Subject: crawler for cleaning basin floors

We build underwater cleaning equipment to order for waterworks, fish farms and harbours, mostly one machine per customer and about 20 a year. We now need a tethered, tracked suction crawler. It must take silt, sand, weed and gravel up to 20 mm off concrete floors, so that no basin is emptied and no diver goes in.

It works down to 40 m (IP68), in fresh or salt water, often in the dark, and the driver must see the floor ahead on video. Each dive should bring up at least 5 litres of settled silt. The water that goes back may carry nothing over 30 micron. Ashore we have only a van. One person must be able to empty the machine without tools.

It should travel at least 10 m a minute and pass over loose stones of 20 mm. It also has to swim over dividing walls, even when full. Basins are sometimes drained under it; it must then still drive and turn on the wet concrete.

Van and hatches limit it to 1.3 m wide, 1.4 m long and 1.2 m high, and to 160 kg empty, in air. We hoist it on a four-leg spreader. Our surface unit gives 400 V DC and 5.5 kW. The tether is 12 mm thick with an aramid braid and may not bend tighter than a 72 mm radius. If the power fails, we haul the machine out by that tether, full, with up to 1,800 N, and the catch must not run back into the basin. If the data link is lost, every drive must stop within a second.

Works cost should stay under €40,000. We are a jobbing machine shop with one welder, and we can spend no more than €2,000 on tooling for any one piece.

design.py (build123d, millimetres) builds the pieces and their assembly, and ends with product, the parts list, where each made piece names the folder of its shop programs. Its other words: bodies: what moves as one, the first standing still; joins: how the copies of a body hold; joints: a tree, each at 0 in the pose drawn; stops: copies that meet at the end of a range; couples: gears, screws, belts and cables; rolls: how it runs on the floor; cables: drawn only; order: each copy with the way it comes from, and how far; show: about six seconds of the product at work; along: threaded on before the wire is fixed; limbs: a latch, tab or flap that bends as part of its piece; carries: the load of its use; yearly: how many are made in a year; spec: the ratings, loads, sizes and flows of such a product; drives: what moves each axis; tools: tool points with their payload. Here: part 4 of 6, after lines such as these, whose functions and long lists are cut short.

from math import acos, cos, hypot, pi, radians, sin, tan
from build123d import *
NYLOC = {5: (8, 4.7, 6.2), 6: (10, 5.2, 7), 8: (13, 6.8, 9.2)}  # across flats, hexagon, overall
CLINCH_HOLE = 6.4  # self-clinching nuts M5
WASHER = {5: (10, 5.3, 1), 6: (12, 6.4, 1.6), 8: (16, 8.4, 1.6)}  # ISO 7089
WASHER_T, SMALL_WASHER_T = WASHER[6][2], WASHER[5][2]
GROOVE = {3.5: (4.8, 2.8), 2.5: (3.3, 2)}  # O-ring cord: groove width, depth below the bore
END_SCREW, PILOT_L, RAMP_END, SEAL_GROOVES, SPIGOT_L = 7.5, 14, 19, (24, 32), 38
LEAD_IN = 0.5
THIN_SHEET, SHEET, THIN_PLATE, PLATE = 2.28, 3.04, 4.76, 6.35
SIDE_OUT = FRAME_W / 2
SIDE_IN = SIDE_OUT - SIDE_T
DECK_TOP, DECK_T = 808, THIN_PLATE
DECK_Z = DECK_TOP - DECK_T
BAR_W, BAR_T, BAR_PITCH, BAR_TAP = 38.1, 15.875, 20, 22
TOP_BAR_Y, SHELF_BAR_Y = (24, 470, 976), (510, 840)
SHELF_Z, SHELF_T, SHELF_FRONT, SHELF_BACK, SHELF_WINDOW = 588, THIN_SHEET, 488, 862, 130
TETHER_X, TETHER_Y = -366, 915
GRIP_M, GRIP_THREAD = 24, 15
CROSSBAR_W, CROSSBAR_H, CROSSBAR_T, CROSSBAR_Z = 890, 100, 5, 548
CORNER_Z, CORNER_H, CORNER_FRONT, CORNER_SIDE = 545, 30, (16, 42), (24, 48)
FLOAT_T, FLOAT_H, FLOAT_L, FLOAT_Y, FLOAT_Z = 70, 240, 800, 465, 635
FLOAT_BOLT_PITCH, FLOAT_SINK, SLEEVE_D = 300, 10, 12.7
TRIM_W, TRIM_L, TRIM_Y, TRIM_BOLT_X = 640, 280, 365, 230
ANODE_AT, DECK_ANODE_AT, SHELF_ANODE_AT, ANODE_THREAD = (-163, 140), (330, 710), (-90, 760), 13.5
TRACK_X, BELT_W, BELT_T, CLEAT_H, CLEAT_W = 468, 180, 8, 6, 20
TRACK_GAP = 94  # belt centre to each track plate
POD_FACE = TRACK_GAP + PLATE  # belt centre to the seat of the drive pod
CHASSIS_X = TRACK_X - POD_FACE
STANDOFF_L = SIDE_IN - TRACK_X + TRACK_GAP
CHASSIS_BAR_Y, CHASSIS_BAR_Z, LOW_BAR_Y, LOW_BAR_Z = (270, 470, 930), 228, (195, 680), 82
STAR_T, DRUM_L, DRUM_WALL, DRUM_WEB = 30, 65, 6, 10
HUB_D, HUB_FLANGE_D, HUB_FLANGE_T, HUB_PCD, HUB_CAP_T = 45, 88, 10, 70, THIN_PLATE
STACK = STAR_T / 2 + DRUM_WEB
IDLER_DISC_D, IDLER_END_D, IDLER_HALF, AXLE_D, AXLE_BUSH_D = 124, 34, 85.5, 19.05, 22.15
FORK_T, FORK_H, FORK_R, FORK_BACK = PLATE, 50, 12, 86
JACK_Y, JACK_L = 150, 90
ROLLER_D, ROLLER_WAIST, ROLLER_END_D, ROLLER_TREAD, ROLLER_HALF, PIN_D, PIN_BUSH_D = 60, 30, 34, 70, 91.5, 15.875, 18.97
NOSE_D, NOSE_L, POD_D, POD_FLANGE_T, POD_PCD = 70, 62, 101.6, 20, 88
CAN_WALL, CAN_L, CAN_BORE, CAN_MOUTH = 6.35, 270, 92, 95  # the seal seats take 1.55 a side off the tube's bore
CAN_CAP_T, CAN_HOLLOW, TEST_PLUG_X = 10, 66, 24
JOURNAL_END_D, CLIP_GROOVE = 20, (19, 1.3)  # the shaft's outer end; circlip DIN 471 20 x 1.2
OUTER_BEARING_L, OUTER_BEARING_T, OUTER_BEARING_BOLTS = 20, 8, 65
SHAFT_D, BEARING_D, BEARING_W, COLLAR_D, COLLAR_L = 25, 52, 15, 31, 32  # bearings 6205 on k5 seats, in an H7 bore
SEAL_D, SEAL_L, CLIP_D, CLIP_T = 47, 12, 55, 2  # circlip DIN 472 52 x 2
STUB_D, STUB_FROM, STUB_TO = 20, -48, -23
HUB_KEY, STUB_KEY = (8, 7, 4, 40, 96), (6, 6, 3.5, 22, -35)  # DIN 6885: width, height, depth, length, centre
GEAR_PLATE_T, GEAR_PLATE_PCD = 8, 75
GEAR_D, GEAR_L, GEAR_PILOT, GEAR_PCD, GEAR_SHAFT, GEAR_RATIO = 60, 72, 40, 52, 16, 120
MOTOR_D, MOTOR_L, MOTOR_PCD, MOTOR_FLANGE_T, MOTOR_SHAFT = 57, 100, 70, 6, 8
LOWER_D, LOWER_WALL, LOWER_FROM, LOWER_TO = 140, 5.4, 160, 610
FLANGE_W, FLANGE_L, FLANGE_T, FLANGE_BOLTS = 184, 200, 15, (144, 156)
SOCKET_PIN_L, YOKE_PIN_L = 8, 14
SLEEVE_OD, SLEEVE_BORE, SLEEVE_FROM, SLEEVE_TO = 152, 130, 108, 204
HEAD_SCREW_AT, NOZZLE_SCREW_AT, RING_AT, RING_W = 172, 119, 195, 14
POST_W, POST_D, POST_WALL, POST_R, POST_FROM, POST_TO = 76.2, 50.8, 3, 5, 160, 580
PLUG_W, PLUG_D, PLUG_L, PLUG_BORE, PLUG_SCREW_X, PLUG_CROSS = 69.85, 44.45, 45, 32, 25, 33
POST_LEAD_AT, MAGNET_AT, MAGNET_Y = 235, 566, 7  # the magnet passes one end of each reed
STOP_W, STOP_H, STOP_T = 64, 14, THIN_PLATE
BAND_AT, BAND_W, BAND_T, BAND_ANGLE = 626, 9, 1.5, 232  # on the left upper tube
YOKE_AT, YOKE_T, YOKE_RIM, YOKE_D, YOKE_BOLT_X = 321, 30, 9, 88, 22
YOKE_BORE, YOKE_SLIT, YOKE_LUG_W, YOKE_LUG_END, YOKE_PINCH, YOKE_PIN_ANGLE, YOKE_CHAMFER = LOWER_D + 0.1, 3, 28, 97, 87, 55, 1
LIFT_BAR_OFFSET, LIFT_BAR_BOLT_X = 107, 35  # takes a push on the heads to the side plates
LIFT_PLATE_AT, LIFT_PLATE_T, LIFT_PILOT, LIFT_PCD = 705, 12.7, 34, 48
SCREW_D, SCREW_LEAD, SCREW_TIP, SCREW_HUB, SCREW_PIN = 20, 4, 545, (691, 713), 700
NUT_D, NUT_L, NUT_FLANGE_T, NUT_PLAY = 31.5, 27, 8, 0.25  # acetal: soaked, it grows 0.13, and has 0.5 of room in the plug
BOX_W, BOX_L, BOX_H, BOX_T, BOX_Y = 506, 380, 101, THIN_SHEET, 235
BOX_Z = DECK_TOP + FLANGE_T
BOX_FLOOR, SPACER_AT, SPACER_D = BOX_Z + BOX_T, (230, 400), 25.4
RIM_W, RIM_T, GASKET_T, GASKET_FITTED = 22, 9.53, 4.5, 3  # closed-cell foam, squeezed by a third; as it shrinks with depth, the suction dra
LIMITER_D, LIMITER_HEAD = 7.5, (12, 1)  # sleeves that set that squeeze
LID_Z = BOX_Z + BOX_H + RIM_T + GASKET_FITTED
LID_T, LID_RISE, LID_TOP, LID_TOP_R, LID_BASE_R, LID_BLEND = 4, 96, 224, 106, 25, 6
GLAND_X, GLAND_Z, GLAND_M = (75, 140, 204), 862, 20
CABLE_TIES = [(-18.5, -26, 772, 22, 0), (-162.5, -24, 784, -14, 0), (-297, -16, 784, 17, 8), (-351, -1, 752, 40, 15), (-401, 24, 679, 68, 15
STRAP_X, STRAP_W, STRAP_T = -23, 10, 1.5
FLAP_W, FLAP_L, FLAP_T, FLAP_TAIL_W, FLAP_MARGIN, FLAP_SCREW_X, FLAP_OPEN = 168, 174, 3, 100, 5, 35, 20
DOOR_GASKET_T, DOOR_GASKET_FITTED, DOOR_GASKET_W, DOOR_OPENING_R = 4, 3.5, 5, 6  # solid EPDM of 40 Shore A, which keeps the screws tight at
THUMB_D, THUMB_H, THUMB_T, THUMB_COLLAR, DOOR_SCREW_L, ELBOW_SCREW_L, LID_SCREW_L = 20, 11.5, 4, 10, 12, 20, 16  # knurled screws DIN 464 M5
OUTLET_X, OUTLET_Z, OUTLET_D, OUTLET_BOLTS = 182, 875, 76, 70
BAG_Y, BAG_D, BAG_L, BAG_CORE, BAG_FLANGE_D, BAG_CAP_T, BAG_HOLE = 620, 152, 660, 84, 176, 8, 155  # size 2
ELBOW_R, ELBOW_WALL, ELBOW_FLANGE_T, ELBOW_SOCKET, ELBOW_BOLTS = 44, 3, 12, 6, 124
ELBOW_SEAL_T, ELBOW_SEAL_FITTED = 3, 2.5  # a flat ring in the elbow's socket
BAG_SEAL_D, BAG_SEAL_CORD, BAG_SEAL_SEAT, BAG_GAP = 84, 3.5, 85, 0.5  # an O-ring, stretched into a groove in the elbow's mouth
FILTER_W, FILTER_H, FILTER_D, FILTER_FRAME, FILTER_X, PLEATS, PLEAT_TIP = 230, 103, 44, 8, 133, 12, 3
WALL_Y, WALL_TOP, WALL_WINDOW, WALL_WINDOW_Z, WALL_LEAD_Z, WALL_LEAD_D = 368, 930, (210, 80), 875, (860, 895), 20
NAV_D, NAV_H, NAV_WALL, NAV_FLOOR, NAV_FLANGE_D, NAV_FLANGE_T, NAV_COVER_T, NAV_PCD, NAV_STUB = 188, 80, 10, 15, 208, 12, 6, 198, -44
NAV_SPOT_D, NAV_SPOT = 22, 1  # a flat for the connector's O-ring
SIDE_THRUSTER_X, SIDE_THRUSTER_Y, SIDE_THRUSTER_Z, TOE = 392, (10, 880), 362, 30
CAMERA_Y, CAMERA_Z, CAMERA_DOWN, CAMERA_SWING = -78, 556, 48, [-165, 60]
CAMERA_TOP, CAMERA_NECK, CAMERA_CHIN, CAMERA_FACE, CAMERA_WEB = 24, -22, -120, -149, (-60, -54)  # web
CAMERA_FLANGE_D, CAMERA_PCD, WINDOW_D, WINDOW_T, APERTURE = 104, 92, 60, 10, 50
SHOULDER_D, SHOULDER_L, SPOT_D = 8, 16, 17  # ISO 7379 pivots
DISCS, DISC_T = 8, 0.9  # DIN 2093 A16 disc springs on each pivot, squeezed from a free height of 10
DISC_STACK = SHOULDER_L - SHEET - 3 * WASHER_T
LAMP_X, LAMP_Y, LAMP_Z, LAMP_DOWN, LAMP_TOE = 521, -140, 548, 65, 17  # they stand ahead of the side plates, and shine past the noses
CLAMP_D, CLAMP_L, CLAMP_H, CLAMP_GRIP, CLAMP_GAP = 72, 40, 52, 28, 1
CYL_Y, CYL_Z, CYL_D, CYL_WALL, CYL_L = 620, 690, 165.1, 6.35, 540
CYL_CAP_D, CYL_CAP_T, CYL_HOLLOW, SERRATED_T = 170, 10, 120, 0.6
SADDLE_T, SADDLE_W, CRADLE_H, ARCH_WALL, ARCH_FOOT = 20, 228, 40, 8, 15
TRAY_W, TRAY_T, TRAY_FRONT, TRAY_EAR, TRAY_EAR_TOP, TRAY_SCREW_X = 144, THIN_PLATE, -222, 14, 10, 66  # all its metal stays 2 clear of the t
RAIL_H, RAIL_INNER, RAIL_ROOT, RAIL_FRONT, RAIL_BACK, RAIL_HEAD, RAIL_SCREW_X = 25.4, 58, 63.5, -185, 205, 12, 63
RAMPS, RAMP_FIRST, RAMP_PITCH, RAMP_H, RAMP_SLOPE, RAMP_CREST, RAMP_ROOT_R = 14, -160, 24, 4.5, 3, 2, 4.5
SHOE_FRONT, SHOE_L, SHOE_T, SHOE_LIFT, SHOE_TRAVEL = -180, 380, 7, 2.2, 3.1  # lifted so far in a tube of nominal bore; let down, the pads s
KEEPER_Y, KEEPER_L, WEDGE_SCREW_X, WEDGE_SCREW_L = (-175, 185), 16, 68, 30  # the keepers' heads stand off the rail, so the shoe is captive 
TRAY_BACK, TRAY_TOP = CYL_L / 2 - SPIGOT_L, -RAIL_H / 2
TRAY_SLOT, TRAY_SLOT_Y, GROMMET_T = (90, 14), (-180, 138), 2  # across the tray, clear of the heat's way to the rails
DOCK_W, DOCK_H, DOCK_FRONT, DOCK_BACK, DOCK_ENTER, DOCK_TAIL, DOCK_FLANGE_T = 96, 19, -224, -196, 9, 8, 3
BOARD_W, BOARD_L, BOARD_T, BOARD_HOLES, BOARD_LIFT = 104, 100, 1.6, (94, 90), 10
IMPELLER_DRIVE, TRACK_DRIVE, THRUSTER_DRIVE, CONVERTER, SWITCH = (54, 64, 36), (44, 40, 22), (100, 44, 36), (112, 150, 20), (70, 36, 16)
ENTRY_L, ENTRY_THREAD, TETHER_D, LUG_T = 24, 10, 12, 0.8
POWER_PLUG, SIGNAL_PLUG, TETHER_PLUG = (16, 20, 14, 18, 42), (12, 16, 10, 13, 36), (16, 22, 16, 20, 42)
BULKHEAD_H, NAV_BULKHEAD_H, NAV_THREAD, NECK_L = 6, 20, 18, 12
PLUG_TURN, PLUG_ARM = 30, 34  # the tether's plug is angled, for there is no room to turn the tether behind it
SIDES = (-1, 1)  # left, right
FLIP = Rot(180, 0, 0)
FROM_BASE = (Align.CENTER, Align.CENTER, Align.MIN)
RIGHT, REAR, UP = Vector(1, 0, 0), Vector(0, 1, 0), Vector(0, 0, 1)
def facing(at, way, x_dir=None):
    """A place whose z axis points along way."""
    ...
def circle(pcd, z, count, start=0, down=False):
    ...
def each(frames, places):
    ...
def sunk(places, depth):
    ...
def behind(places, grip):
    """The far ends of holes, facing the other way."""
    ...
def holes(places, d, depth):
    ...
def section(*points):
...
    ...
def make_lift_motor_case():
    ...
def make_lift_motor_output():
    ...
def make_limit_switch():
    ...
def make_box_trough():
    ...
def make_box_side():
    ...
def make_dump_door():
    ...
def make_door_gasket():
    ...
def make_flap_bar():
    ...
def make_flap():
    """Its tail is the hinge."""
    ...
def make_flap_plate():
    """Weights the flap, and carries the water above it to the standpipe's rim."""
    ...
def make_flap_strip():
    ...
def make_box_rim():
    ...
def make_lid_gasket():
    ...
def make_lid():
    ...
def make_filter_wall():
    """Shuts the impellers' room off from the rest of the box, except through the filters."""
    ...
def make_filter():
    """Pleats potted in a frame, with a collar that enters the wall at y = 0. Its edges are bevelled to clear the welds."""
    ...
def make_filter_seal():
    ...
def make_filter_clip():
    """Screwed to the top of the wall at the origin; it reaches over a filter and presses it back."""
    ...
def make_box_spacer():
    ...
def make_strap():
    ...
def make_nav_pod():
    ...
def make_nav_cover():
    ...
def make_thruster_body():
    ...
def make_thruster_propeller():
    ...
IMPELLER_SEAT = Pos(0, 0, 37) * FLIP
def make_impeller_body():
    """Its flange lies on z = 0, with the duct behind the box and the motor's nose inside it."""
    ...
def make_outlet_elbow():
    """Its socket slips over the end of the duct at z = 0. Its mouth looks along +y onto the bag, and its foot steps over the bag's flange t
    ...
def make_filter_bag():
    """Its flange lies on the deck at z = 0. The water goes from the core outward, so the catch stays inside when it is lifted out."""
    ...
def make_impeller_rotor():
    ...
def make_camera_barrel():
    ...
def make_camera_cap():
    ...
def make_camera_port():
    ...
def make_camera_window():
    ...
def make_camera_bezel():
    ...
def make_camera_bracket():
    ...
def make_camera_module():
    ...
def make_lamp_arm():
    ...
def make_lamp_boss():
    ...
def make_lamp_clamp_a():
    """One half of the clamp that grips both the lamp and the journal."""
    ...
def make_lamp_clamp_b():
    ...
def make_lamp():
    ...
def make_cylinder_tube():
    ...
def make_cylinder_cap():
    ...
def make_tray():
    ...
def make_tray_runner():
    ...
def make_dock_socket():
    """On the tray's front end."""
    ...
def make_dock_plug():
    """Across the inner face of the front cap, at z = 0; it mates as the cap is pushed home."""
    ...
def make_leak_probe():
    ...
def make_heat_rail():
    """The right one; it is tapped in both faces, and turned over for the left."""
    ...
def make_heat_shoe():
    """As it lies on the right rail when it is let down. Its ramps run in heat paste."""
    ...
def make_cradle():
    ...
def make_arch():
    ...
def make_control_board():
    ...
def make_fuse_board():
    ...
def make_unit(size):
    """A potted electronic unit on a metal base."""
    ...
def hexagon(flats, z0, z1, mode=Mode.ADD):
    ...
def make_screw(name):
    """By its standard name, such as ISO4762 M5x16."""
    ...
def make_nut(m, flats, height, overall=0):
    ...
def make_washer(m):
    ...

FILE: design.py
def make_limiter():
    (d, t), length = LIMITER_HEAD, LID_T + GASKET_FITTED
    with BuildPart() as sleeve:
        revolve(section((5.3, t), (d, t), (d, 0), (LIMITER_D, 0), (LIMITER_D, -length), (5.3, -length)), Axis.Z)
    return sleeve.part


def make_grommet(hole, bore, grip):
    """Slit, laid round its cable and pushed into a wall that runs from z = 0 down."""
    with BuildPart() as grommet:
        revolve(section((bore, 1.5), (hole + 3, 1.5, 0.5), (hole + 3, 0), (hole, 0), (hole, -grip), (hole + 1.4, -grip), (hole - 0.5, -grip - 3), (bore, -grip - 3)), Axis.Z)
    return grommet.part


def make_clinch_nut():
    with BuildPart() as nut:
        revolve(section((5, -0.9), (CLINCH_HOLE, -0.9), (CLINCH_HOLE, 0), (8.7, 0), (8.7, 2), (5, 2)), Axis.Z)
    return nut.part


def make_thumb_screw(length):
    with BuildPart() as screw:
        revolve(section((0, -length), (5, -length, LEAD_IN), (5, 0), (THUMB_COLLAR, 0), (THUMB_COLLAR, THUMB_H - THUMB_T), (THUMB_D, THUMB_H - THUMB_T, LEAD_IN), (THUMB_D, THUMB_H, LEAD_IN), (0, THUMB_H)), Axis.Z)
    return screw.part


def make_shoulder_screw():
    """Its shoulder seats on z = 0."""
    top = SHOULDER_L + 5.5
    with BuildPart() as screw:
        revolve(section((0, -11), (6, -11, 0.6), (6, 0), (SHOULDER_D, 0), (SHOULDER_D, SHOULDER_L), (13, SHOULDER_L), (13, top, 0.6), (0, top)), Axis.Z)
        hexagon(4, top - 3.3, top, Mode.SUBTRACT)
    return screw.part


def make_disc_springs():
    """In series, each pair rim to rim, as they are fitted."""
    pitch = DISC_STACK / DISCS
    cone, rims = pitch - DISC_T, [k * pitch for k in range(1, DISCS, 2)]
    outside = [point for z in rims for point in ((9.2, z - pitch), (16, z - DISC_T), (16, z + DISC_T))]
    inside = [point for z in reversed(rims) for point in ((8.2, z + cone), (15, z), (8.2, z - cone))]
    with BuildPart() as stack:
        revolve(section((8.2, 0), *outside, (9.2, DISC_STACK), (8.2, DISC_STACK), *inside), Axis.Z)
    return stack.part


def make_earth_lug():
    with BuildPart() as lug:
        with BuildSketch():
            Circle(4)
            with Locations((-7, 0)):
                Rectangle(14, 5)
            Circle(2.15, mode=Mode.SUBTRACT)
        extrude(amount=LUG_T)
        with Locations(facing((-7, 0, 2.4), -RIGHT)):
            Cylinder(2.25, 9, align=FROM_BASE)
    return lug.part


def make_cable_tie():
    with BuildPart() as tie:
        with BuildSketch():
            SlotOverall(21.4, 11.4)
            with Locations((12, 0)):
                Rectangle(5, 6)
            SlotOverall(19, 9, mode=Mode.SUBTRACT)
        extrude(amount=2.3, both=True)
    return tie.part


def make_o_ring(bore, cord):
    with BuildPart() as ring:
        Torus((bore + cord) / 2, cord / 2)
    return ring.part


def make_entry(m, flats, length, bore, thread=ENTRY_THREAD):
    """A cable penetrator, plug or sensor with a fine thread pointing to -z."""
    with BuildPart() as entry:
        revolve(section((0, -thread), (m, -thread, 0.8), (m, 0), (flats - 2, 0), (flats - 2, length, 2), (0, length)), Axis.Z)
        hexagon(flats, 0, 6)
        if bore:
            holes([Pos(0, 0, length)], bore, length + thread)
    return entry.part


def make_bulkhead(size, height=BULKHEAD_H, thread=ENTRY_THREAD):
    """The fixed half of a wet-mate connector."""
    m, flats, neck = size[:3]
    with BuildPart() as bulkhead:
        revolve(section((0, -thread), (m, -thread, 0.8), (m, 0), (flats - 1, 0), (flats - 1, height), (neck, height), (neck, height + NECK_L, LEAD_IN), (0, height + NECK_L)), Axis.Z)
        hexagon(flats, 0, BULKHEAD_H)
    return bulkhead.part


def make_plug(size):
    """Moulded on its cable; its sleeve screws down the bulkhead's neck to z = 0."""
    neck, d, length = size[2:]
    with BuildPart() as plug:
        revolve(section((neck, 0), (d, 0, LEAD_IN), (d, length / 2, LEAD_IN), (d - 2, length / 2), (d - 5, length), (0, length), (0, NECK_L + 0.5), (neck, NECK_L + 0.5)), Axis.Z)
    return plug.part


def make_angled_plug(size):
    """Its cable leaves to the side, along x."""
    with BuildPart() as plug:
        add(make_plug(size))
        with Locations(facing((0, 0, PLUG_TURN), RIGHT)):
            Cylinder(TETHER_D / 2 + 1.5, PLUG_ARM, align=FROM_BASE)
    return plug.part


def make_test_plug():
    with BuildPart() as plug:
        revolve(section((0, -ENTRY_THREAD), (12, -ENTRY_THREAD, 0.8), (12, 0), (17, 0), (17, 5, 1), (0, 5)), Axis.Z)
        hexagon(6, 0, 5, Mode.SUBTRACT)
    return plug.part


def make_altimeter():
    with BuildPart() as sensor:
        revolve(section((0, -10), (16, -10, 0.8), (16, 0), (28, 0, 1), (28, 56, 3), (0, 56)), Axis.Z)
    return sensor.part


def make_lifting_eye():
    with BuildPart() as eye:
        revolve(section((0, -20.5), (12, -20.5, 1), (12, 0), (30, 0), (30, 4), (22, 11), (0, 11)), Axis.Z)
        with Locations(facing((0, 0, 26), RIGHT)):
            Torus(21, 6)
    return eye.part


def make_anode():
    with BuildPart() as anode:
        with BuildSketch():
            SlotOverall(56, 30, rotation=90)
        extrude(amount=16)
        holes([FLIP], 8, ANODE_THREAD)
    return anode.part


def make_tether_grip():
    """It hangs under the bell. The tether's aramid braid is potted in its cone, so the pull presses its hexagon on the bell, and the tail below hangs slack."""
    with BuildPart() as grip:
        revolve(section((0, -GRIP_THREAD), (GRIP_M, -GRIP_THREAD, 1), (GRIP_M, 0), (30, 0), (30, 55), (18, 80), (0, 80)), Axis.Z)
        hexagon(32, 0, 10)
        holes([Pos(0, 0, 80)], TETHER_D + 0.4, 80 + GRIP_THREAD)
    return grip.part


# ================================================================ where every copy stands
WHEELS = [wheel for pair in zip(SPROCKETS, IDLERS) for wheel in pair]
FLOATS = [facing((s * SIDE_OUT, FLOAT_Y, FLOAT_Z), RIGHT * s, REAR) for s in SIDES]
FLOAT_SEATS = across(SIDE_OUT + FLOAT_T - FLOAT_SINK, FLOAT_SPOTS)
FLOAT_BACKS = across(SIDE_IN, FLOAT_SPOTS, -1)
JACKS = [track * facing((0, JACK_Y, 0), REAR, RIGHT) for track in TRACKS]
SADDLES = [facing((0, y, CYL_Z), -REAR, RIGHT) for y in SHELF_BAR_Y]
SADDLE_SEATS = sunk(SADDLE_BOLTS, -CRADLE_H - CLAMP_GAP - ARCH_FOOT)
LID = Pos(0, BOX_Y, LID_Z)
FOOT = PLUGS[1]
CLAMP_FRONTS = [lamp * hole * facing((0, -s * CLAMP_GRIP / 2, 0), -REAR * s) for lamp, s in zip(LAMPS, SIDES) for hole in CLAMP_HOLES]
POWER, SIGNAL = ([each([cap], ring) for cap in CYL_CAPS] for ring in (POWER_ENTRIES, SIGNAL_ENTRIES))
BEARINGS = each(PODS, [Pos(0, 0, COLLAR_L), Pos(0, 0, -BEARING_W)])
WINDOW = CAMERA * Pos(0, 0, CAMERA_FACE)
TRIM = Pos(0, TRIM_Y, CHASSIS_BAR_Z + BAR_T / 2)
TRIM_SEATS, UPPER_FLOAT_SEATS = each([TRIM], sunk(TRIM_HOLES, FLOAT_SINK)), each([UPPER_FLOAT], sunk(UPPER_FLOAT_HOLES, FLOAT_SINK))
ANODE_SEATS = across(SIDE_OUT, [ANODE_AT]) + behind([DECK_ANODE], DECK_T) + behind([SHELF_ANODE], SHELF_T)
BEARING_FEET, ELBOW_SEATS, CYL_SCREWS = each(OUTER_BEARINGS, OUTER_BEARING_HOLES), each(ELBOWS, ELBOW_HOLES), each(CYL_CAPS, end_screws(CYL_D))
POWER_SOCKETS, SIGNAL_SOCKETS, TETHER_SOCKET = POWER[0][1:] + POWER[1][:5] + POWER[1][7:], SIGNAL[0] + SIGNAL[1][:1] + SIGNAL[1][2:], POWER[1][6:7]
NAV_SOCKET = each([NAV], NAV_ENTRY)
FILTERS = [Pos(s * FILTER_X, WALL_Y, BOX_FLOOR) for s in SIDES]
FLAP_SEATS = each(FLAPS, behind(FLAP_PLATE_HOLES, THIN_SHEET + FLAP_T))
YOKE_SEATS = each([LEANING], behind(YOKE_HOLES, YOKE_D) + YOKE_HOLES)
PINCH_SEATS = each([LEANING], PINCH_HOLES + behind(PINCH_HOLES, YOKE_LUG_W))
ANCHOR_SEATS, LID_SEATS, NAV_SEATS = each(GUIDES[1:], ANCHOR_HOLES), each([LID], sunk(RIM_HOLES, -LID_T)), each([NAV], sunk(NAV_HOLES, -LID_T))
CURVED_SEAT = (0.2, 0.7)  # a nut's corners stand so far off the bore of the lower tube, and of the pod


def both_ends(frames, half):
    return each(frames, [Pos(0, 0, half), FLIP * Pos(0, 0, half)])


AT = {
    # frame
    "Left side plate": [Pos(-SIDE_OUT, 0, 0)],
    "Right side plate": [Pos(SIDE_OUT, 0, 0)],
    "Deck": [Pos()],
    "Shelf": [Pos()],
    "Crossbar": [Pos()],
    "Frame bar": [Pos(0, y, z) for y, z in FRAME_BARS],
    "Chassis bar": [Pos(0, y, LOW_BAR_Z) for y in LOW_BAR_Y] + [Pos(0, y, CHASSIS_BAR_Z) for y in CHASSIS_BAR_Y],
    "Lift bar": [LEANING * Pos(0, LIFT_BAR_OFFSET, LIFT_BAR_AT)],
    "Lift bar screw": across(SIDE_OUT, LIFT_BAR_SPOTS),
    "Stand off": [Pos(s * (SIDE_IN - STANDOFF_L / 2), y, CHASSIS_BAR_Z) for s in SIDES for y in CHASSIS_BAR_Y],
    "Frame screw": across(SIDE_OUT, FRAME_BAR_SPOTS),
    "Chassis screw": across(SIDE_OUT, CHASSIS_SPOTS),
    "Low bar screw": across(CHASSIS_X + PLATE, LOW_BAR_SPOTS),
    "Deck screw": DECK_SCREWS,
    "Corner bracket": [Pos(s * SIDE_IN, 0, CORNER_Z) * Rot(0, 90 + 90 * s, 0) for s in SIDES],
    "Corner screw": across(SIDE_OUT, CORNER_SPOTS),
    "Bracket screw": across(SIDE_OUT, BRACKET_SPOTS) + across(SIDE_OUT, MOUNT_SPOTS),
    "Bracket nut": across(SIDE_IN - PLATE, BRACKET_SPOTS, -1) + across(SIDE_IN - THIN_PLATE, MOUNT_SPOTS, -1),
    "Crossbar washer": CORNER_SCREWS + LIFT_SCREWS,
    "Crossbar end screw": sunk(CORNER_SCREWS, -WASHER_T),
    "Crossbar screw": sunk(LIFT_SCREWS, -WASHER_T),
    "Crossbar nut": behind(LIFT_SCREWS, CROSSBAR_T + SHEET),
    "Float": FLOATS,
    "Float sleeve": across(SIDE_OUT, FLOAT_SPOTS) + sunk(TRIM_SEATS + UPPER_FLOAT_SEATS, FLOAT_T - FLOAT_SINK),
    "Float washer": FLOAT_SEATS + FLOAT_BACKS,
    "Float bolt": sunk(FLOAT_SEATS, -WASHER_T),
    "Float nut": sunk(FLOAT_BACKS, -WASHER_T) + behind(UPPER_FLOAT_SEATS, FLOAT_T - FLOAT_SINK + DECK_T),
    "Trim float": [TRIM],
    "Upper float": [UPPER_FLOAT],
    "Trim washer": TRIM_SEATS + UPPER_FLOAT_SEATS,
    "Trim bolt": sunk(TRIM_SEATS + UPPER_FLOAT_SEATS, -WASHER_T),
    "Lifting eye": EYES,
    "Anode": [facing((s * SIDE_IN, *ANODE_AT), -RIGHT * s, REAR) for s in SIDES] + [DECK_ANODE, SHELF_ANODE],
    "Anode washer": ANODE_SEATS,
    "Anode screw": sunk(ANODE_SEATS[:2], -WASHER_T),
    "Deck anode screw": sunk(ANODE_SEATS[2:], -WASHER_T),
    "Tether bar": [Pos(-SIDE_IN, TETHER_Y, DECK_Z - BAR_T / 2)],
    "Tether bar screw": across(SIDE_OUT, TETHER_BAR_SPOTS)[:2],
    "Tether bell": [TETHER_AT],
    "Tether bell screw": each([TETHER_AT], behind(BELL_HOLES, DECK_T + BAR_T)),
    "Tether grip": behind([TETHER_AT], DECK_T + BAR_T),
    "Skid": [Pos()],
    "Skid screw": SKID_BAR_HOLES,
    "Skid tab screw": SKID_TAB_HOLES,
    # tracks
    "Inner track plate": [track * Pos(-s * (TRACK_GAP + PLATE / 2) - PLATE / 2, 0, 0) for track, s in zip(TRACKS, SIDES)],
    "Outer track plate": [track * Pos(s * (TRACK_GAP + PLATE / 2) - PLATE / 2, 0, 0) for track, s in zip(TRACKS, SIDES)],
    "Track belt": TRACKS,
    "Drum": each(WHEELS, [FLIP * Pos(0, 0, STAR_T / 2), Pos(0, 0, STAR_T / 2)]),
    "Star wheel": SPROCKETS,
    "Sprocket hub": SPROCKETS,
    "Hub cap": sunk(SPROCKETS, -STACK),
    "Sprocket screw": each(SPROCKETS, wheel_holes(STACK + HUB_CAP_T)),
    "Shaft circlip": sunk(SPROCKETS, -STACK - HUB_CAP_T),
    "Outer bearing": OUTER_BEARINGS,
    "Outer bearing screw": behind(BEARING_FEET, OUTER_BEARING_T + PLATE),
    "Outer bearing nut": BEARING_FEET,
    "Idler hub": IDLERS,
    "Idler disc": IDLERS,
    "Idler washer": each(IDLERS, wheel_holes(STACK)),
    "Idler screw": each(IDLERS, wheel_holes(STACK + WASHER_T)),
    "Idler bush": both_ends(IDLERS, IDLER_HALF),
    "Idler axle": IDLERS,
    "Axle screw": both_ends(IDLERS, POD_FACE),
    "Idler fork": TRACKS,
    "Jack bar": JACKS,
    "Jack screw": [track * facing((0, FORK_BACK + FORK_T + JACK_L, 0), REAR) for track in TRACKS],
    "Jack nut": sunk(JACKS, -BAR_T / 2),
    "Road roller": ROLLERS,
    "Roller bush": both_ends(ROLLERS, ROLLER_HALF),
    "Roller pin": across(TRACK_X, raised(PIN_SPOTS)),
    "Track plate screw": both_ends(across(TRACK_X, raised(PIN_SPOTS + JACK_SPOTS)), POD_FACE),
    # drive pods
    "Bearing housing": PODS,
    "Sprocket shaft": PODS,
    "Bearing inner ring": BEARINGS,
    "Bearing outer ring": BEARINGS,
    "Circlip": sunk(PODS, BEARING_W + CLIP_T),
    "Shaft seal": sunk(PODS, SEAL_L - NOSE_L),
    "Hub key": each(PODS, [Location(key_plane(SHAFT_D, HUB_KEY))]),
    "Coupling key": each(PODS, [Location(key_plane(STUB_D, STUB_KEY))]),
    "Coupling": COUPLINGS,
    "Coupling bush": COUPLINGS,
    "Coupling bush screw": each(COUPLINGS, GRUB_HOLES),
    "Coupling spider": CLAMP_HUBS,
    "Coupling clamp hub": CLAMP_HUBS,
    "Coupling clamp screw": each(CLAMP_HUBS, HUB_SCREW_HOLE),
    "Gearhead plate": GEARHEADS,
    "Gearhead case": GEARHEADS,
    "Gearhead output": GEAR_OUTPUTS,
    "Gearhead input": GEARHEADS,
    "Gearhead screw": each(GEARHEADS, circle(GEAR_PCD, GEAR_PLATE_T + 3, 4, 45)),
    "Gearhead plate screw": each(GEARHEADS, circle(GEAR_PLATE_PCD, 0, 4, down=True)),
    "Track motor stator": MOTORS,
    "Track motor rotor": MOTORS,
    "Motor screw": each(MOTORS, circle(MOTOR_PCD, -MOTOR_FLANGE_T, 4, 45, down=True)),
    "Motor can": sunk(PODS, POD_FLANGE_T + CAN_L / 2),

    "Can cap": CAN_CAPS,
    "Pod seal": each(sunk(PODS, POD_FLANGE_T) + CAN_CAPS, [Pos(0, 0, -z) for z in SEAL_GROOVES]),
    "Can screw": each(sunk(PODS, POD_FLANGE_T) + CAN_CAPS, end_screws(POD_D)),
    "Pod penetrator": sunk(CAN_CAPS, -CAN_CAP_T),
    "Test plug": each(CAN_CAPS, [TEST_PLUG]),
    "Pod screw": each(PODS, circle(POD_PCD, PLATE, 6)),
    # tubes and heads
    "Upper tube": TUBES,
    "Tube flange": FLANGES,
    "Socket pin": each(TUBES, sunk(SOCKET_PIN_HOLE, SOCKET_PIN_L)),
    "Tube bush": TUBES,
    "Tube bush insert": each(TUBES, BUSH_INSERTS),
    "Tube bush screw": each(TUBES, BUSH_HOLES),
    "Tube band": [TUBES[0] * Pos(0, 0, BAND_AT) * Rot(0, 0, BAND_ANGLE)],
    "Lower tube": TUBES,
    "Yoke": [LEANING],
    "Yoke pin": each(TUBES, sunk(YOKE_PIN_HOLE, YOKE_PIN_L)),
    "Yoke washer": YOKE_SEATS,
    "Yoke bolt": sunk(YOKE_SEATS[:2], -WASHER_T),
    "Yoke nut": sunk(YOKE_SEATS[2:], -WASHER_T),
    "Pinch washer": PINCH_SEATS,
    "Pinch bolt": sunk(PINCH_SEATS[:2], -WASHER_T),
    "Pinch nut": sunk(PINCH_SEATS[2:], -WASHER_T),
    "Head sleeve": TUBES,
    "Head ring": sunk(TUBES, -RING_AT),
    "Head screw": each(TUBES, HEAD_HOLES),
    "Head nut": each(TUBES, behind(HEAD_HOLES, (SLEEVE_OD - LOWER_D) / 2 + LOWER_WALL + CURVED_SEAT[0])),
    "Nozzle": TUBES,
    "Nozzle screw": each(TUBES, NOZZLE_HOLES),
    "Lip": TUBES,
    "Lip screw": each(TUBES, LIP_HOLES),
    # lift
    "Post": [LEANING],
    "Post plug": PLUGS,
    "Plug screw": each(PLUGS[:1], sunk(PLUG_CROSS_HOLES, -STOP_T)) + each(PLUGS[1:], PLUG_CROSS_HOLES),
    "Lift stop": [PLUGS[0] * facing((0, POST_D / 2, -PLUG_CROSS), REAR, -RIGHT)],
    "Post grommet": [LEANING * POST_LEAD],
    "Foot plate": [FOOT],
    "Foot screw": each([FOOT], sunk(PLUG_END_HOLES, -PLATE)),
    "Foot end screw": each([FOOT], FOOT_END_HOLES),
    "Altimeter": sunk([FOOT], -PLATE),
    "Magnet": [LEANING * facing((POST_W / 2, MAGNET_Y, MAGNET_AT), RIGHT)],
    "Lead screw": [LEANING],
    "Lead nut": PLUGS[:1],
    "Lead nut screw": each(PLUGS[:1], sunk(PLUG_END_HOLES, -NUT_FLANGE_T)),
    "Lead screw pin": [LEANING * facing((0, -15, SCREW_PIN), REAR)],
    "Guide": GUIDES[:1],
    "Anchor guide": GUIDES[1:],
    "Anchor washer": ANCHOR_SEATS,
    "Anchor bolt": sunk(ANCHOR_SEATS, -WASHER_T),
    "Lift motor plate": [LIFT_PLATE],
    "Lift motor case": sunk([LIFT_PLATE], -LIFT_PLATE_T / 2),
    "Lift motor output": sunk([LIFT_PLATE], -LIFT_PLATE_T / 2),
    "Lift motor screw": each([LIFT_PLATE], circle(LIFT_PCD, -LIFT_PLATE_T / 2, 4, 45, down=True)),
    "Left cheek": [Pos()],
    "Right cheek": [Pos()],
    "Cheek screw": CHEEK_HOLES,
    "Cheek bolt": CHEEK_BOLTS,
    "Cheek nut": behind(CHEEK_BOLTS, DECK_T + SHEET),
    "Limit switch": LIMIT_SWITCHES,
    "Limit switch screw": each(LIMIT_SWITCHES, SWITCH_HOLES),
    # filter box
    "Box trough": [Pos()],
    "Box side": [Pos(s * (BOX_W - BOX_T) / 2, 0, 0) for s in SIDES],
    "Box rim": [Pos(0, BOX_Y, BOX_Z + BOX_H)],
    "Box spacer": SPACER_HOLES,
    "Spacer screw": behind(SPACER_HOLES, DECK_T),
    "Box bolt": sunk(BOX_BOLTS, -BOX_T),
    "Box nut": behind(BOX_BOLTS, FLANGE_T + DECK_T),
    "Sensor gland": GLANDS[:1],
    "Box gland": GLANDS[1:],
    "Gland nut": behind(GLANDS, BOX_T),
    "Filter wall": [Pos()],
    "Wall grommet": WALL_LEADS,
    "Clip nut": behind(CLIPS, BOX_T),
    "Filter": FILTERS,
    "Filter seal": FILTERS,
    "Filter clip": CLIPS,
    "Clip screw": sunk(CLIPS, -SHEET),
    "Impeller body": OUTLETS,
    "Impeller rotor": each(OUTLETS, [IMPELLER_SEAT]),
    "Impeller screw": sunk(each(OUTLETS, OUTLET_HOLES), -BOX_T),
    "Outlet elbow": ELBOWS,
    "Elbow seal": sunk(ELBOWS, ELBOW_SEAL_T - ELBOW_SEAL_FITTED - ELBOW_SOCKET),
    "Elbow screw": ELBOW_SEATS + sunk(ELBOW_FEET, -ELBOW_FLANGE_T),
    "Elbow nut": behind(ELBOW_FEET, DECK_T),
    "Filter bag": BAGS,
    "Bag seal": sunk(BAGS, -BAG_CAP_T - GROOVE[BAG_SEAL_CORD][1] / 2),
    "Flap bar": [Pos()],
    "Flap": FLAPS,
    "Flap plate": FLAPS,
    "Flap plate screw": each(FLAPS, FLAP_PLATE_HOLES),
    "Flap washer": FLAP_SEATS,
    "Flap nut": sunk(FLAP_SEATS, -SMALL_WASHER_T),
    "Flap strip": FLAPS,
    "Flap strip screw": each(FLAPS, FLAP_STRIP_HOLES),
    "Door nut": each(DOORS, behind(DOOR_HOLES, BOX_T)),
    "Door gasket": DOORS,
    "Dump door": sunk(DOORS, -DOOR_GASKET_FITTED),
    "Door screw": each(DOORS, sunk(DOOR_HOLES, -DOOR_GASKET_FITTED - SHEET)),
    "Lid gasket": sunk([LID], GASKET_FITTED),
    "Lid": [LID],
    "Lid sleeve": LID_SEATS,
    "Lid screw": sunk(LID_SEATS, -LIMITER_HEAD[1]),
    "Strap": [Pos(STRAP_X, 0, 0)],
    "Cable tie": [Pos(x, y, z) * Rot(0, 90 - slope, 0) * Rot(slant, 0, 0) for x, y, z, slope, slant in CABLE_TIES],
    "Nav pod": [NAV],
    "Nav cover": [NAV],
    "Nav seal": sunk([NAV], NAV_COVER_T + NAV_FLANGE_T / 2),
    "Nav washer": NAV_SEATS,
    "Nav screw": sunk(NAV_SEATS, -SMALL_WASHER_T),
    "Nav connector": NAV_SOCKET,
    "Nav connector nut": each([NAV], behind(NAV_ENTRY, NAV_WALL - NAV_SPOT + CURVED_SEAT[1])),
    "Attitude sensor": [NAV * NAV_SENSOR_AT],
    "Sensor screw": each([NAV * NAV_SENSOR_AT], unit_holes(NAV_SENSOR)),
    # thrusters, camera and lamps
    "Thruster body": THRUSTERS,
    "Propeller": THRUSTERS,
    "Thruster mount": MOUNTS,
    "Deck thruster screw": sunk(each(DECK_THRUSTERS, THRUSTER_HOLES), -THIN_PLATE),
    "Thruster bracket": [Pos(s * SIDE_IN, y, BRACKET_Z) * Rot(0, 0, 90 + 90 * s) for s in SIDES for y in SIDE_THRUSTER_Y],
    "Side thruster screw": sunk(each(SIDE_THRUSTERS, THRUSTER_HOLES), -PLATE),
    "Camera bracket": [Pos(0, CAMERA_Y, CAMERA_Z)],
    "Camera bracket screw": sunk(CAMERA_SCREWS, -SHEET),
    "Camera bracket nut": behind(CAMERA_SCREWS, CROSSBAR_T),
    "Friction washer": each([CAMERA], CAMERA_PIVOTS + sunk(CAMERA_PIVOTS, -WASHER_T - SHEET)),
    "Pivot washer": each([CAMERA], sunk(CAMERA_PIVOTS, -2 * WASHER_T - SHEET)),
    "Disc springs": each([CAMERA], sunk(CAMERA_PIVOTS, DISC_STACK - SHOULDER_L)),
    "Camera pivot screw": each([CAMERA], CAMERA_PIVOTS),
    "Camera barrel": [CAMERA],
    "Camera cap": [CAMERA],
    "Camera port": [CAMERA],
    "Camera bezel": [CAMERA],
    "Camera window": [WINDOW],
    "Window seal": sunk([WINDOW], -WINDOW_T / 2),
    "Camera seal": each([CAMERA], [Pos(0, 0, z) for z in CAMERA_RINGS]),
    "Camera shell screw": each([CAMERA], CAMERA_CAP_HOLES + CAMERA_PORT_HOLES),
    "Bezel screw": each([CAMERA], sunk(BEZEL_HOLES, -SHEET)),
    "Camera module": sunk([CAMERA], -CAMERA_WEB[0]),
    "Camera module screw": each([CAMERA], MODULE_HOLES),
    "Camera penetrator": sunk([CAMERA], -CAMERA_TOP),
    "Lamp arm": [Pos(s * (SIDE_IN - PLATE / 2), 0, 0) for s in SIDES],
    "Lamp arm screw": across(SIDE_OUT, ARM_SPOTS),
    "Lamp arm nut": across(SIDE_IN - PLATE, ARM_SPOTS, -1),
    "Lamp boss": across(SIDE_IN, [(LAMP_Y, LAMP_Z)]),
    "Lamp boss washer": across(SIDE_IN - PLATE, BOSS_SPOTS, -1),
    "Lamp boss screw": across(SIDE_IN - PLATE - WASHER_T, BOSS_SPOTS, -1),
    "Lamp": each(LAMPS, [LAMP_AXIS]),
    "Lamp clamp A": LAMPS,
    "Lamp clamp B": LAMPS,
    "Clamp screw": CLAMP_FRONTS,
    "Clamp nut": behind(CLAMP_FRONTS, CLAMP_GRIP),
    # electronics cylinder
    "Cylinder tube": [CYLINDER * Rot(90, 0, 0)],
    "Cylinder cap": CYL_CAPS,
    "Cylinder seal": each(CYL_CAPS, [Pos(0, 0, -z) for z in SEAL_GROOVES]),
    "Serrated washer": CYL_SCREWS,
    "Cylinder screw": sunk(CYL_SCREWS, -SERRATED_T),
    "Power bulkhead": POWER_SOCKETS,
    "Power plug": sunk(POWER_SOCKETS, -BULKHEAD_H),
    "Tether bulkhead": TETHER_SOCKET,
    "Tether plug": each(TETHER_SOCKET, [Pos(0, 0, BULKHEAD_H) * Rot(0, 0, 67.5)]),  # turned so that its cable leaves to the left
    "Signal bulkhead": SIGNAL_SOCKETS,
    "Signal plug": sunk(SIGNAL_SOCKETS, -BULKHEAD_H) + sunk(NAV_SOCKET, -NAV_BULKHEAD_H),
    "Vent plug": POWER[1][5:6],
    "Depth sensor": SIGNAL[1][1:2],
    "Blank plug": POWER[0][:1],
    "Leak probe": [CYL_CAPS[1] * LEAK_PROBE],
    "Dock plug": behind(CYL_CAPS[:1], SPIGOT_L),
    "Dock screw": each(CYL_CAPS[:1], sunk(TRAY_SCREWS, -DOCK_FLANGE_T)),
    "Dock socket": [CYLINDER],
    "Tray": [CYLINDER],
    "Tray screw": each(CYL_CAPS[1:], sunk(TRAY_SCREWS, -TRAY_T)),
    "Tray runner": [CYLINDER],
    "Runner screw": each([CYLINDER], RUNNER_HOLES),
    "Slot grommet": [CYLINDER * Pos(0, y, TRAY_TOP) for y in TRAY_SLOT_Y],
    "Heat rail": each([CYLINDER], RAILS),
    "Rail screw": each([CYLINDER], sunk(RAIL_HOLES, -TRAY_T)),
    "Heat shoe": each([CYLINDER], SHOES),
    "Keeper screw": each([CYLINDER], each(SHOES, sunk(KEEPER_HOLES, SHOE_T - KEEPER_L))),
    "Wedge screw": each([CYLINDER], each(RAILS, sunk(WEDGE_SCREW_HOLE, RAIL_HEAD + SHOE_FRONT - RAIL_FRONT + SHOE_LIFT * RAMP_SLOPE - WEDGE_SCREW_L))),
    "Gap pad": each([CYLINDER], each(SHOES, [facing((RAIL_ROOT + SHOE_T, SHOE_FRONT + SHOE_L / 2, 0), RIGHT, UP)])),
    "Earth lug": each(CYL_CAPS, EARTH_SCREW),
    "Earth screw": each(CYL_CAPS, sunk(EARTH_SCREW, -LUG_T)),
    "Impeller drive": each([CYLINDER], IMPELLER_DRIVES),
    "Track drive": each([CYLINDER], TRACK_DRIVES),
    "Thruster drive": each([CYLINDER], THRUSTER_DRIVES),
    "Converter": [CYLINDER * CONVERTER_AT],
    "Ethernet switch": [CYLINDER * SWITCH_AT],
    "Unit screw": each([CYLINDER], UNIT_SCREWS),
    "Board standoff": each([CYLINDER], sunk(each(BOARDS, BOARD_SCREWS), BOARD_LIFT)),
    "Control board": [CYLINDER * BOARDS[0]],
    "Fuse board": [CYLINDER * BOARDS[1]],
    "Board screw": each([CYLINDER], sunk(each(BOARDS, BOARD_SCREWS), -BOARD_T)),
    "Cradle": SADDLES,
    "Arch": SADDLES,
    "Saddle washer": SADDLE_SEATS,
    "Saddle bolt": sunk(SADDLE_SEATS, -WASHER_T),
}

# A4 throughout. Screws in metal threads are set with medium thread-locker, which also keeps water out of the thread.
SCREWS = {
    "Frame screw": "ISO10642 M8x35",
    "Lift bar screw": "ISO10642 M8x35",
    "Tether bar screw": "ISO10642 M8x35",
    "Tether bell screw": "ISO4762 M6x35",
    "Chassis screw": "ISO10642 M8x100",
    "Low bar screw": "ISO7380 M8x25",
    "Deck screw": "ISO7380 M6x16",
    "Corner screw": "ISO10642 M6x25",
    "Bracket screw": "ISO10642 M6x30",
    "Crossbar end screw": "ISO7380 M6x16",
    "Crossbar screw": "ISO7380 M6x20",
    "Float bolt": "ISO4762 M8x90",
    "Trim bolt": "ISO4762 M8x80",
    "Anode screw": "ISO4762 M8x25",
    "Deck anode screw": "ISO4762 M8x16",
    "Skid screw": "ISO7380 M8x16",
    "Skid tab screw": "ISO7380 M6x8",
    "Sprocket screw": "ISO4762 M6x65",
    "Outer bearing screw": "ISO7380 M8x25",
    "Idler screw": "ISO4762 M6x60",
    "Axle screw": "ISO7380 M10x25",
    "Jack screw": f"ISO4017 M12x{JACK_L}",
    "Track plate screw": "ISO7380 M8x20",
    "Gearhead screw": "ISO4762 M5x20",
    "Coupling clamp screw": "ISO4762 M6x20",
    "Gearhead plate screw": "ISO4762 M5x16",
    "Motor screw": "ISO4762 M4x16",
    "Can screw": "ISO7380 M5x10",
    "Pod screw": "ISO4762 M6x16",
    "Tube bush screw": "ISO7380 M4x8",
    "Yoke bolt": "ISO4762 M6x100",
    "Pinch bolt": "ISO4762 M6x40",
    "Head screw": "ISO7380 M5x20",
    "Nozzle screw": "ISO7380 M5x25",
    "Lip screw": "ISO7380 M4x12",
    "Plug screw": "ISO7380 M5x16",
    "Foot screw": "ISO4762 M5x16",
    "Foot end screw": "ISO4762 M4x20",
    "Lead nut screw": "ISO4762 M5x20",
    "Lift motor screw": "ISO4762 M5x20",
    "Anchor bolt": "ISO4762 M8x35",
    "Cheek screw": "ISO7380 M5x16",
    "Cheek bolt": "ISO7380 M6x16",
    "Limit switch screw": "ISO4762 M3x10",
    "Box bolt": "ISO4762 M6x30",
    "Spacer screw": "ISO7380 M6x16",

    "Flap plate screw": "ISO7380 M5x16",
    "Flap strip screw": "ISO7380 M5x12",
    "Impeller screw": "ISO4762 M5x12",

    "Nav screw": "ISO4762 M5x20",
    "Sensor screw": "ISO4762 M3x10",
    "Deck thruster screw": "ISO4762 M5x16",
    "Side thruster screw": "ISO4762 M5x16",
    "Camera bracket screw": "ISO7380 M5x16",
    "Camera shell screw": "ISO7380 M3x10",
    "Bezel screw": "ISO4762 M4x12",
    "Camera module screw": "ISO4762 M3x12",
    "Lamp arm screw": "ISO10642 M6x30",
    "Lamp boss screw": "ISO4762 M6x20",
    "Clamp screw": "ISO4762 M5x35",
    "Cylinder screw": "ISO7380 M5x12",
    "Tray screw": "ISO4762 M4x12",
    "Dock screw": "ISO4762 M4x10",
    "Runner screw": "ISO4762 M4x20",
    "Rail screw": "ISO4762 M3x12",
    "Keeper screw": f"ISO7380 M4x{KEEPER_L}",
    "Wedge screw": f"ISO4017 M4x{WEDGE_SCREW_L}",
    "Earth screw": "ISO4762 M4x8",
    "Unit screw": "ISO4762 M3x8",
    "Board screw": "ISO4762 M3x8",
    "Saddle bolt": "ISO4762 M6x70",
}
LOCKNUTS = {"Bracket nut": 6, "Crossbar nut": 6, "Float nut": 8, "Outer bearing nut": 8, "Yoke nut": 6, "Pinch nut": 6, "Head nut": 5, "Cheek nut": 6, "Box nut": 6, "Flap nut": 5,
            "Camera bracket nut": 5, "Lamp arm nut": 6, "Clamp nut": 5}


def copies(name, piece=None):
    if piece is None:
        piece = make_screw(SCREWS[name]) if name in SCREWS else make_nut(LOCKNUTS[name], *NYLOC[LOCKNUTS[name]])
    return [place * piece for place in AT[name]]


if __name__ == "__main__":
    assembly = Compound(children=[
        *copies("Left side plate", make_left_side_plate()),  # Left side plate
        *copies("Right side plate", make_right_side_plate()),  # Right side plate
        *copies("Deck", make_deck()),  # Deck
        *copies("Shelf", make_shelf()),  # Shelf
        *copies("Crossbar", make_crossbar()),  # Crossbar
        *copies("Frame bar", make_frame_bar()),  # Frame bar
        *copies("Chassis bar", make_chassis_bar()),  # Chassis bar
        *copies("Lift bar", make_lift_bar()),  # Lift bar
        *copies("Stand off", make_stand_off()),  # Stand off
        *copies("Tether bar", make_tether_bar()),  # Tether bar
        *copies("Tether bell", make_tether_bell()),  # Tether bell
        *copies("Corner bracket", make_corner_bracket()),  # Corner bracket
        *copies("Thruster bracket", make_thruster_bracket()),  # Thruster bracket
        *copies("Thruster mount", make_thruster_mount()),  # Thruster mount
        *copies("Skid", make_skid()),  # Skid
        *copies("Float", make_float()),  # Float
        *copies("Trim float", make_trim_float()),  # Trim float
        *copies("Upper float", make_upper_float()),  # Upper float
        *copies("Float sleeve", make_float_sleeve()),  # Float sleeve
        *copies("Inner track plate", make_inner_track_plate()),  # Inner track plate
        *copies("Outer track plate", make_outer_track_plate()),  # Outer track plate
        *copies("Drum", make_drum()),  # Drum
        *copies("Star wheel", make_star_wheel()),  # Star wheel
        *copies("Sprocket hub", make_sprocket_hub()),  # Sprocket hub
        *copies("Hub cap", make_hub_cap()),  # Hub cap
        *copies("Idler hub", make_idler_hub()),  # Idler hub
        *copies("Idler disc", make_idler_disc()),  # Idler disc
        *copies("Idler axle", make_idler_axle()),  # Idler axle
        *copies("Idler fork", make_idler_fork()),  # Idler fork
        *copies("Jack bar", make_jack_bar()),  # Jack bar
        *copies("Road roller", make_road_roller()),  # Road roller
        *copies("Roller pin", make_roller_pin()),  # Roller pin
        *copies("Bearing housing", make_bearing_housing()),  # Bearing housing
        *copies("Sprocket shaft", make_sprocket_shaft()),  # Sprocket shaft
        *copies("Gearhead plate", make_gearhead_plate()),  # Gearhead plate
        *copies("Motor can", make_motor_can()),  # Motor can
        *copies("Can cap", make_can_cap()),  # Can cap
        *copies("Upper tube", make_upper_tube()),  # Upper tube
        *copies("Tube flange", make_tube_flange()),  # Tube flange
        *copies("Tube bush", make_tube_bush()),  # Tube bush
        *copies("Lower tube", make_lower_tube()),  # Lower tube
        *copies("Yoke", make_yoke()),  # Yoke
        *copies("Head sleeve", make_head_sleeve()),  # Head sleeve
        *copies("Nozzle", make_nozzle()),  # Nozzle
        *copies("Lip", make_lip()),  # Lip
        *copies("Post", make_post()),  # Post
        *copies("Post plug", make_post_plug()),  # Post plug
        *copies("Foot plate", make_foot_plate()),  # Foot plate
        *copies("Guide", make_guide()),  # Guide
        *copies("Anchor guide", make_anchor_guide()),  # Anchor guide
        *copies("Lift stop", make_lift_stop()),  # Lift stop
        *copies("Lift motor plate", make_lift_motor_plate()),  # Lift motor plate
        *copies("Left cheek", make_left_cheek()),  # Left cheek
        *copies("Right cheek", make_right_cheek()),  # Right cheek
        *copies("Box trough", make_box_trough()),  # Box trough
        *copies("Box side", make_box_side()),  # Box side
        *copies("Box rim", make_box_rim()),  # Box rim
        *copies("Box spacer", make_box_spacer()),  # Box spacer
        *copies("Filter wall", make_filter_wall()),  # Filter wall
        *copies("Filter clip", make_filter_clip()),  # Filter clip
        *copies("Outlet elbow", make_outlet_elbow()),  # Outlet elbow
        *copies("Flap bar", make_flap_bar()),  # Flap bar
        *copies("Flap", make_flap()),  # Flap
        *copies("Flap plate", make_flap_plate()),  # Flap plate
        *copies("Flap strip", make_flap_strip()),  # Flap strip
        *copies("Dump door", make_dump_door()),  # Dump door
        *copies("Door gasket", make_door_gasket()),  # Door gasket
        *copies("Lid gasket", make_lid_gasket()),  # Lid gasket
        *copies("Lid", make_lid()),  # Lid
        *copies("Nav pod", make_nav_pod()),  # Nav pod
        *copies("Nav cover", make_nav_cover()),  # Nav cover
        *copies("Camera bracket", make_camera_bracket()),  # Camera bracket
        *copies("Camera barrel", make_camera_barrel()),  # Camera barrel
        *copies("Camera cap", make_camera_cap()),  # Camera cap
        *copies("Camera port", make_camera_port()),  # Camera port

        *copies("Camera bezel", make_camera_bezel()),  # Camera bezel
        *copies("Camera window", make_camera_window()),  # Camera window
        *copies("Lamp arm", make_lamp_arm()),  # Lamp arm
        *copies("Lamp boss", make_lamp_boss()),  # Lamp boss
        *copies("Lamp clamp A", make_lamp_clamp_a()),  # Lamp clamp A
        *copies("Lamp clamp B", make_lamp_clamp_b()),  # Lamp clamp B
        *copies("Cylinder tube", make_cylinder_tube()),  # Cylinder tube
        *copies("Cylinder cap", make_cylinder_cap()),  # Cylinder cap
        *copies("Tray", make_tray()),  # Tray
        *copies("Tray runner", make_tray_runner()),  # Tray runner
        *copies("Heat rail", make_heat_rail()),  # Heat rail
        *copies("Heat shoe", make_heat_shoe()),  # Heat shoe
        *copies("Control board", make_control_board()),  # Control board
        *copies("Fuse board", make_fuse_board()),  # Fuse board
        *copies("Cradle", make_cradle()),  # Cradle
        *copies("Arch", make_arch()),  # Arch
        *copies("Float washer", make_washer(8)),  # Float washer
        *copies("Trim washer", make_washer(8)),  # Trim washer
        *copies("Anchor washer", make_washer(8)),  # Anchor washer
        *copies("Crossbar washer", make_washer(6)),  # Crossbar washer
        *copies("Yoke washer", make_washer(6)),  # Yoke washer
        *copies("Pinch washer", make_washer(6)),  # Pinch washer
        *copies("Nav washer", make_washer(5)),  # Nav washer
        *copies("Flap washer", make_washer(5)),  # Flap washer
        *copies("Anode washer", make_washer(8)),  # Anode washer
        *copies("Idler washer", make_washer(6)),  # Idler washer
        *copies("Lamp boss washer", make_washer(6)),  # Lamp boss washer
        *copies("Saddle washer", make_washer(6)),  # Saddle washer
        *copies("Friction washer", make_washer(8)),  # Friction washer
        *copies("Pivot washer", make_washer(8)),  # Pivot washer
        *copies("Disc springs", make_disc_springs()),  # Disc springs
        *copies("Camera pivot screw", make_shoulder_screw()),  # Camera pivot screw
        *copies("Serrated washer", tube(*WASHER[5][:2], 0, SERRATED_T)),  # Serrated washer
        *copies("Jack nut", make_nut(12, 18, 10.8)),  # Jack nut
        *copies("Gland nut", make_nut(GLAND_M, 24, 6)),  # Gland nut
        *copies("Clip nut", make_clinch_nut()),  # Clip nut
        *copies("Door nut", make_clinch_nut()),  # Door nut
        *copies("Elbow nut", make_clinch_nut()),  # Elbow nut
        *copies("Door screw", make_thumb_screw(DOOR_SCREW_L)),  # Door screw
        *copies("Elbow screw", make_thumb_screw(ELBOW_SCREW_L)),  # Elbow screw
        *copies("Nav connector nut", make_nut(12, 18, 6)),  # Nav connector nut
        *copies("Lifting eye", make_lifting_eye()),  # Lifting eye
        *copies("Anode", make_anode()),  # Anode
        *copies("Tether grip", make_tether_grip()),  # Tether grip
        *copies("Track belt", make_track_belt()),  # Track belt
        *copies("Idler bush", make_bush(AXLE_D, AXLE_BUSH_D)),  # Idler bush
        *copies("Roller bush", make_bush(PIN_D, PIN_BUSH_D)),  # Roller bush
        *copies("Bearing inner ring", tube(33.6, SHAFT_D, 0, BEARING_W)),  # Bearing inner ring
        *copies("Bearing outer ring", tube(BEARING_D, 34.2, 0, BEARING_W)),  # Bearing outer ring
        *copies("Circlip", make_circlip()),  # Circlip
        *copies("Shaft circlip", make_circlip(JOURNAL_END_D + 3.5, CLIP_GROOVE[0], 1.2, 3)),  # Shaft circlip
        *copies("Outer bearing", make_outer_bearing()),  # Outer bearing
        *copies("Shaft seal", tube(SEAL_D, SHAFT_D, 0, SEAL_L)),  # Shaft seal
        *copies("Hub key", make_key(HUB_KEY)),  # Hub key
        *copies("Coupling key", make_key(STUB_KEY)),  # Coupling key
        *copies("Coupling", make_coupling()),  # Coupling
        *copies("Coupling bush", make_coupling_bush()),  # Coupling bush
        *copies("Coupling bush screw", make_coupling_bush_screw()),  # Coupling bush screw
        *copies("Coupling spider", make_coupling_spider()),  # Coupling spider
        *copies("Coupling clamp hub", make_coupling_clamp_hub()),  # Coupling clamp hub
        *copies("Gearhead case", make_gearhead_case()),  # Gearhead case
        *copies("Gearhead output", make_gearhead_output()),  # Gearhead output
        *copies("Gearhead input", make_gearhead_input()),  # Gearhead input
        *copies("Track motor stator", make_track_motor_stator()),  # Track motor stator
        *copies("Track motor rotor", make_track_motor_rotor()),  # Track motor rotor
        *copies("Pod seal", make_o_ring(86, 3.5)),  # Pod seal
        *copies("Nav seal", make_o_ring(162, 3.5)),  # Nav seal
        *copies("Cylinder seal", make_o_ring(149, 3.5)),  # Cylinder seal
        *copies("Camera seal", make_o_ring(68, 2.5)),  # Camera seal
        *copies("Window seal", make_o_ring(56, 2.5)),  # Window seal
        *copies("Pod penetrator", make_entry(16, 20, ENTRY_L, 9.4)),  # Pod penetrator
        *copies("Test plug", make_test_plug()),  # Test plug
        *copies("Power bulkhead", make_bulkhead(POWER_PLUG)),  # Power bulkhead
        *copies("Power plug", make_plug(POWER_PLUG)),  # Power plug
        *copies("Sensor gland", make_entry(GLAND_M, 24, ENTRY_L, 6.4)),  # Sensor gland
        *copies("Box gland", make_entry(GLAND_M, 24, ENTRY_L, 9.4)),  # Box gland
        *copies("Tether bulkhead", make_bulkhead(TETHER_PLUG)),  # Tether bulkhead
        *copies("Tether plug", make_angled_plug(TETHER_PLUG)),  # Tether plug
        *copies("Vent plug", make_entry(16, 20, 14, 0)),  # Vent plug
        *copies("Signal bulkhead", make_bulkhead(SIGNAL_PLUG)),  # Signal bulkhead
        *copies("Signal plug", make_plug(SIGNAL_PLUG)),  # Signal plug
        *copies("Camera penetrator", make_entry(12, 16, 11, 5.4)),  # Camera penetrator
        *copies("Nav connector", make_bulkhead(SIGNAL_PLUG, NAV_BULKHEAD_H, NAV_THREAD)),  # Nav connector
        *copies("Depth sensor", make_entry(12, 16, 18, 0)),  # Depth sensor
        *copies("Blank plug", make_entry(16, 20, 10, 0)),  # Blank plug
        *copies("Leak probe", make_leak_probe()),  # Leak probe
        *copies("Dock plug", make_dock_plug()),  # Dock plug
        *copies("Dock socket", make_dock_socket()),  # Dock socket
        *copies("Head ring", make_head_ring()),  # Head ring
        *copies("Tube band", make_tube_band()),  # Tube band
        *copies("Altimeter", make_altimeter()),  # Altimeter
        *copies("Magnet", tube(10, 0, 0, 3)),  # Magnet
        *copies("Lead screw", make_lead_screw()),  # Lead screw
        *copies("Lead nut", make_lead_nut()),  # Lead nut
        *copies("Lead screw pin", tube(4, 0, 0, 30)),  # Lead screw pin
        *copies("Socket pin", tube(4, 0, 0, SOCKET_PIN_L)),  # Socket pin
        *copies("Yoke pin", tube(4, 0, 0, YOKE_PIN_L)),  # Yoke pin
        *copies("Lift motor case", make_lift_motor_case()),  # Lift motor case
        *copies("Lift motor output", make_lift_motor_output()),  # Lift motor output
        *copies("Limit switch", make_limit_switch()),  # Limit switch
        *copies("Impeller body", make_impeller_body()),  # Impeller body
        *copies("Impeller rotor", make_impeller_rotor()),  # Impeller rotor
        *copies("Filter", make_filter()),  # Filter
        *copies("Filter seal", make_filter_seal()),  # Filter seal
        *copies("Filter bag", make_filter_bag()),  # Filter bag
        *copies("Bag seal", make_o_ring(BAG_SEAL_D, BAG_SEAL_CORD)),  # Bag seal
        *copies("Elbow seal", tube(OUTLET_D + 8, OUTLET_D, 0, ELBOW_SEAL_T)),  # Elbow seal
        *copies("Strap", make_strap()),  # Strap
        *copies("Cable tie", make_cable_tie()),  # Cable tie
        *copies("Attitude sensor", make_unit(NAV_SENSOR)),  # Attitude sensor
        *copies("Thruster body", make_thruster_body()),  # Thruster body
        *copies("Propeller", make_thruster_propeller()),  # Propeller
        *copies("Camera module", make_camera_module()),  # Camera module
        *copies("Lamp", make_lamp()),  # Lamp
        *copies("Impeller drive", make_unit(IMPELLER_DRIVE)),  # Impeller drive
        *copies("Track drive", make_unit(TRACK_DRIVE)),  # Track drive
        *copies("Thruster drive", make_unit(THRUSTER_DRIVE)),  # Thruster drive
        *copies("Converter", make_unit(CONVERTER)),  # Converter
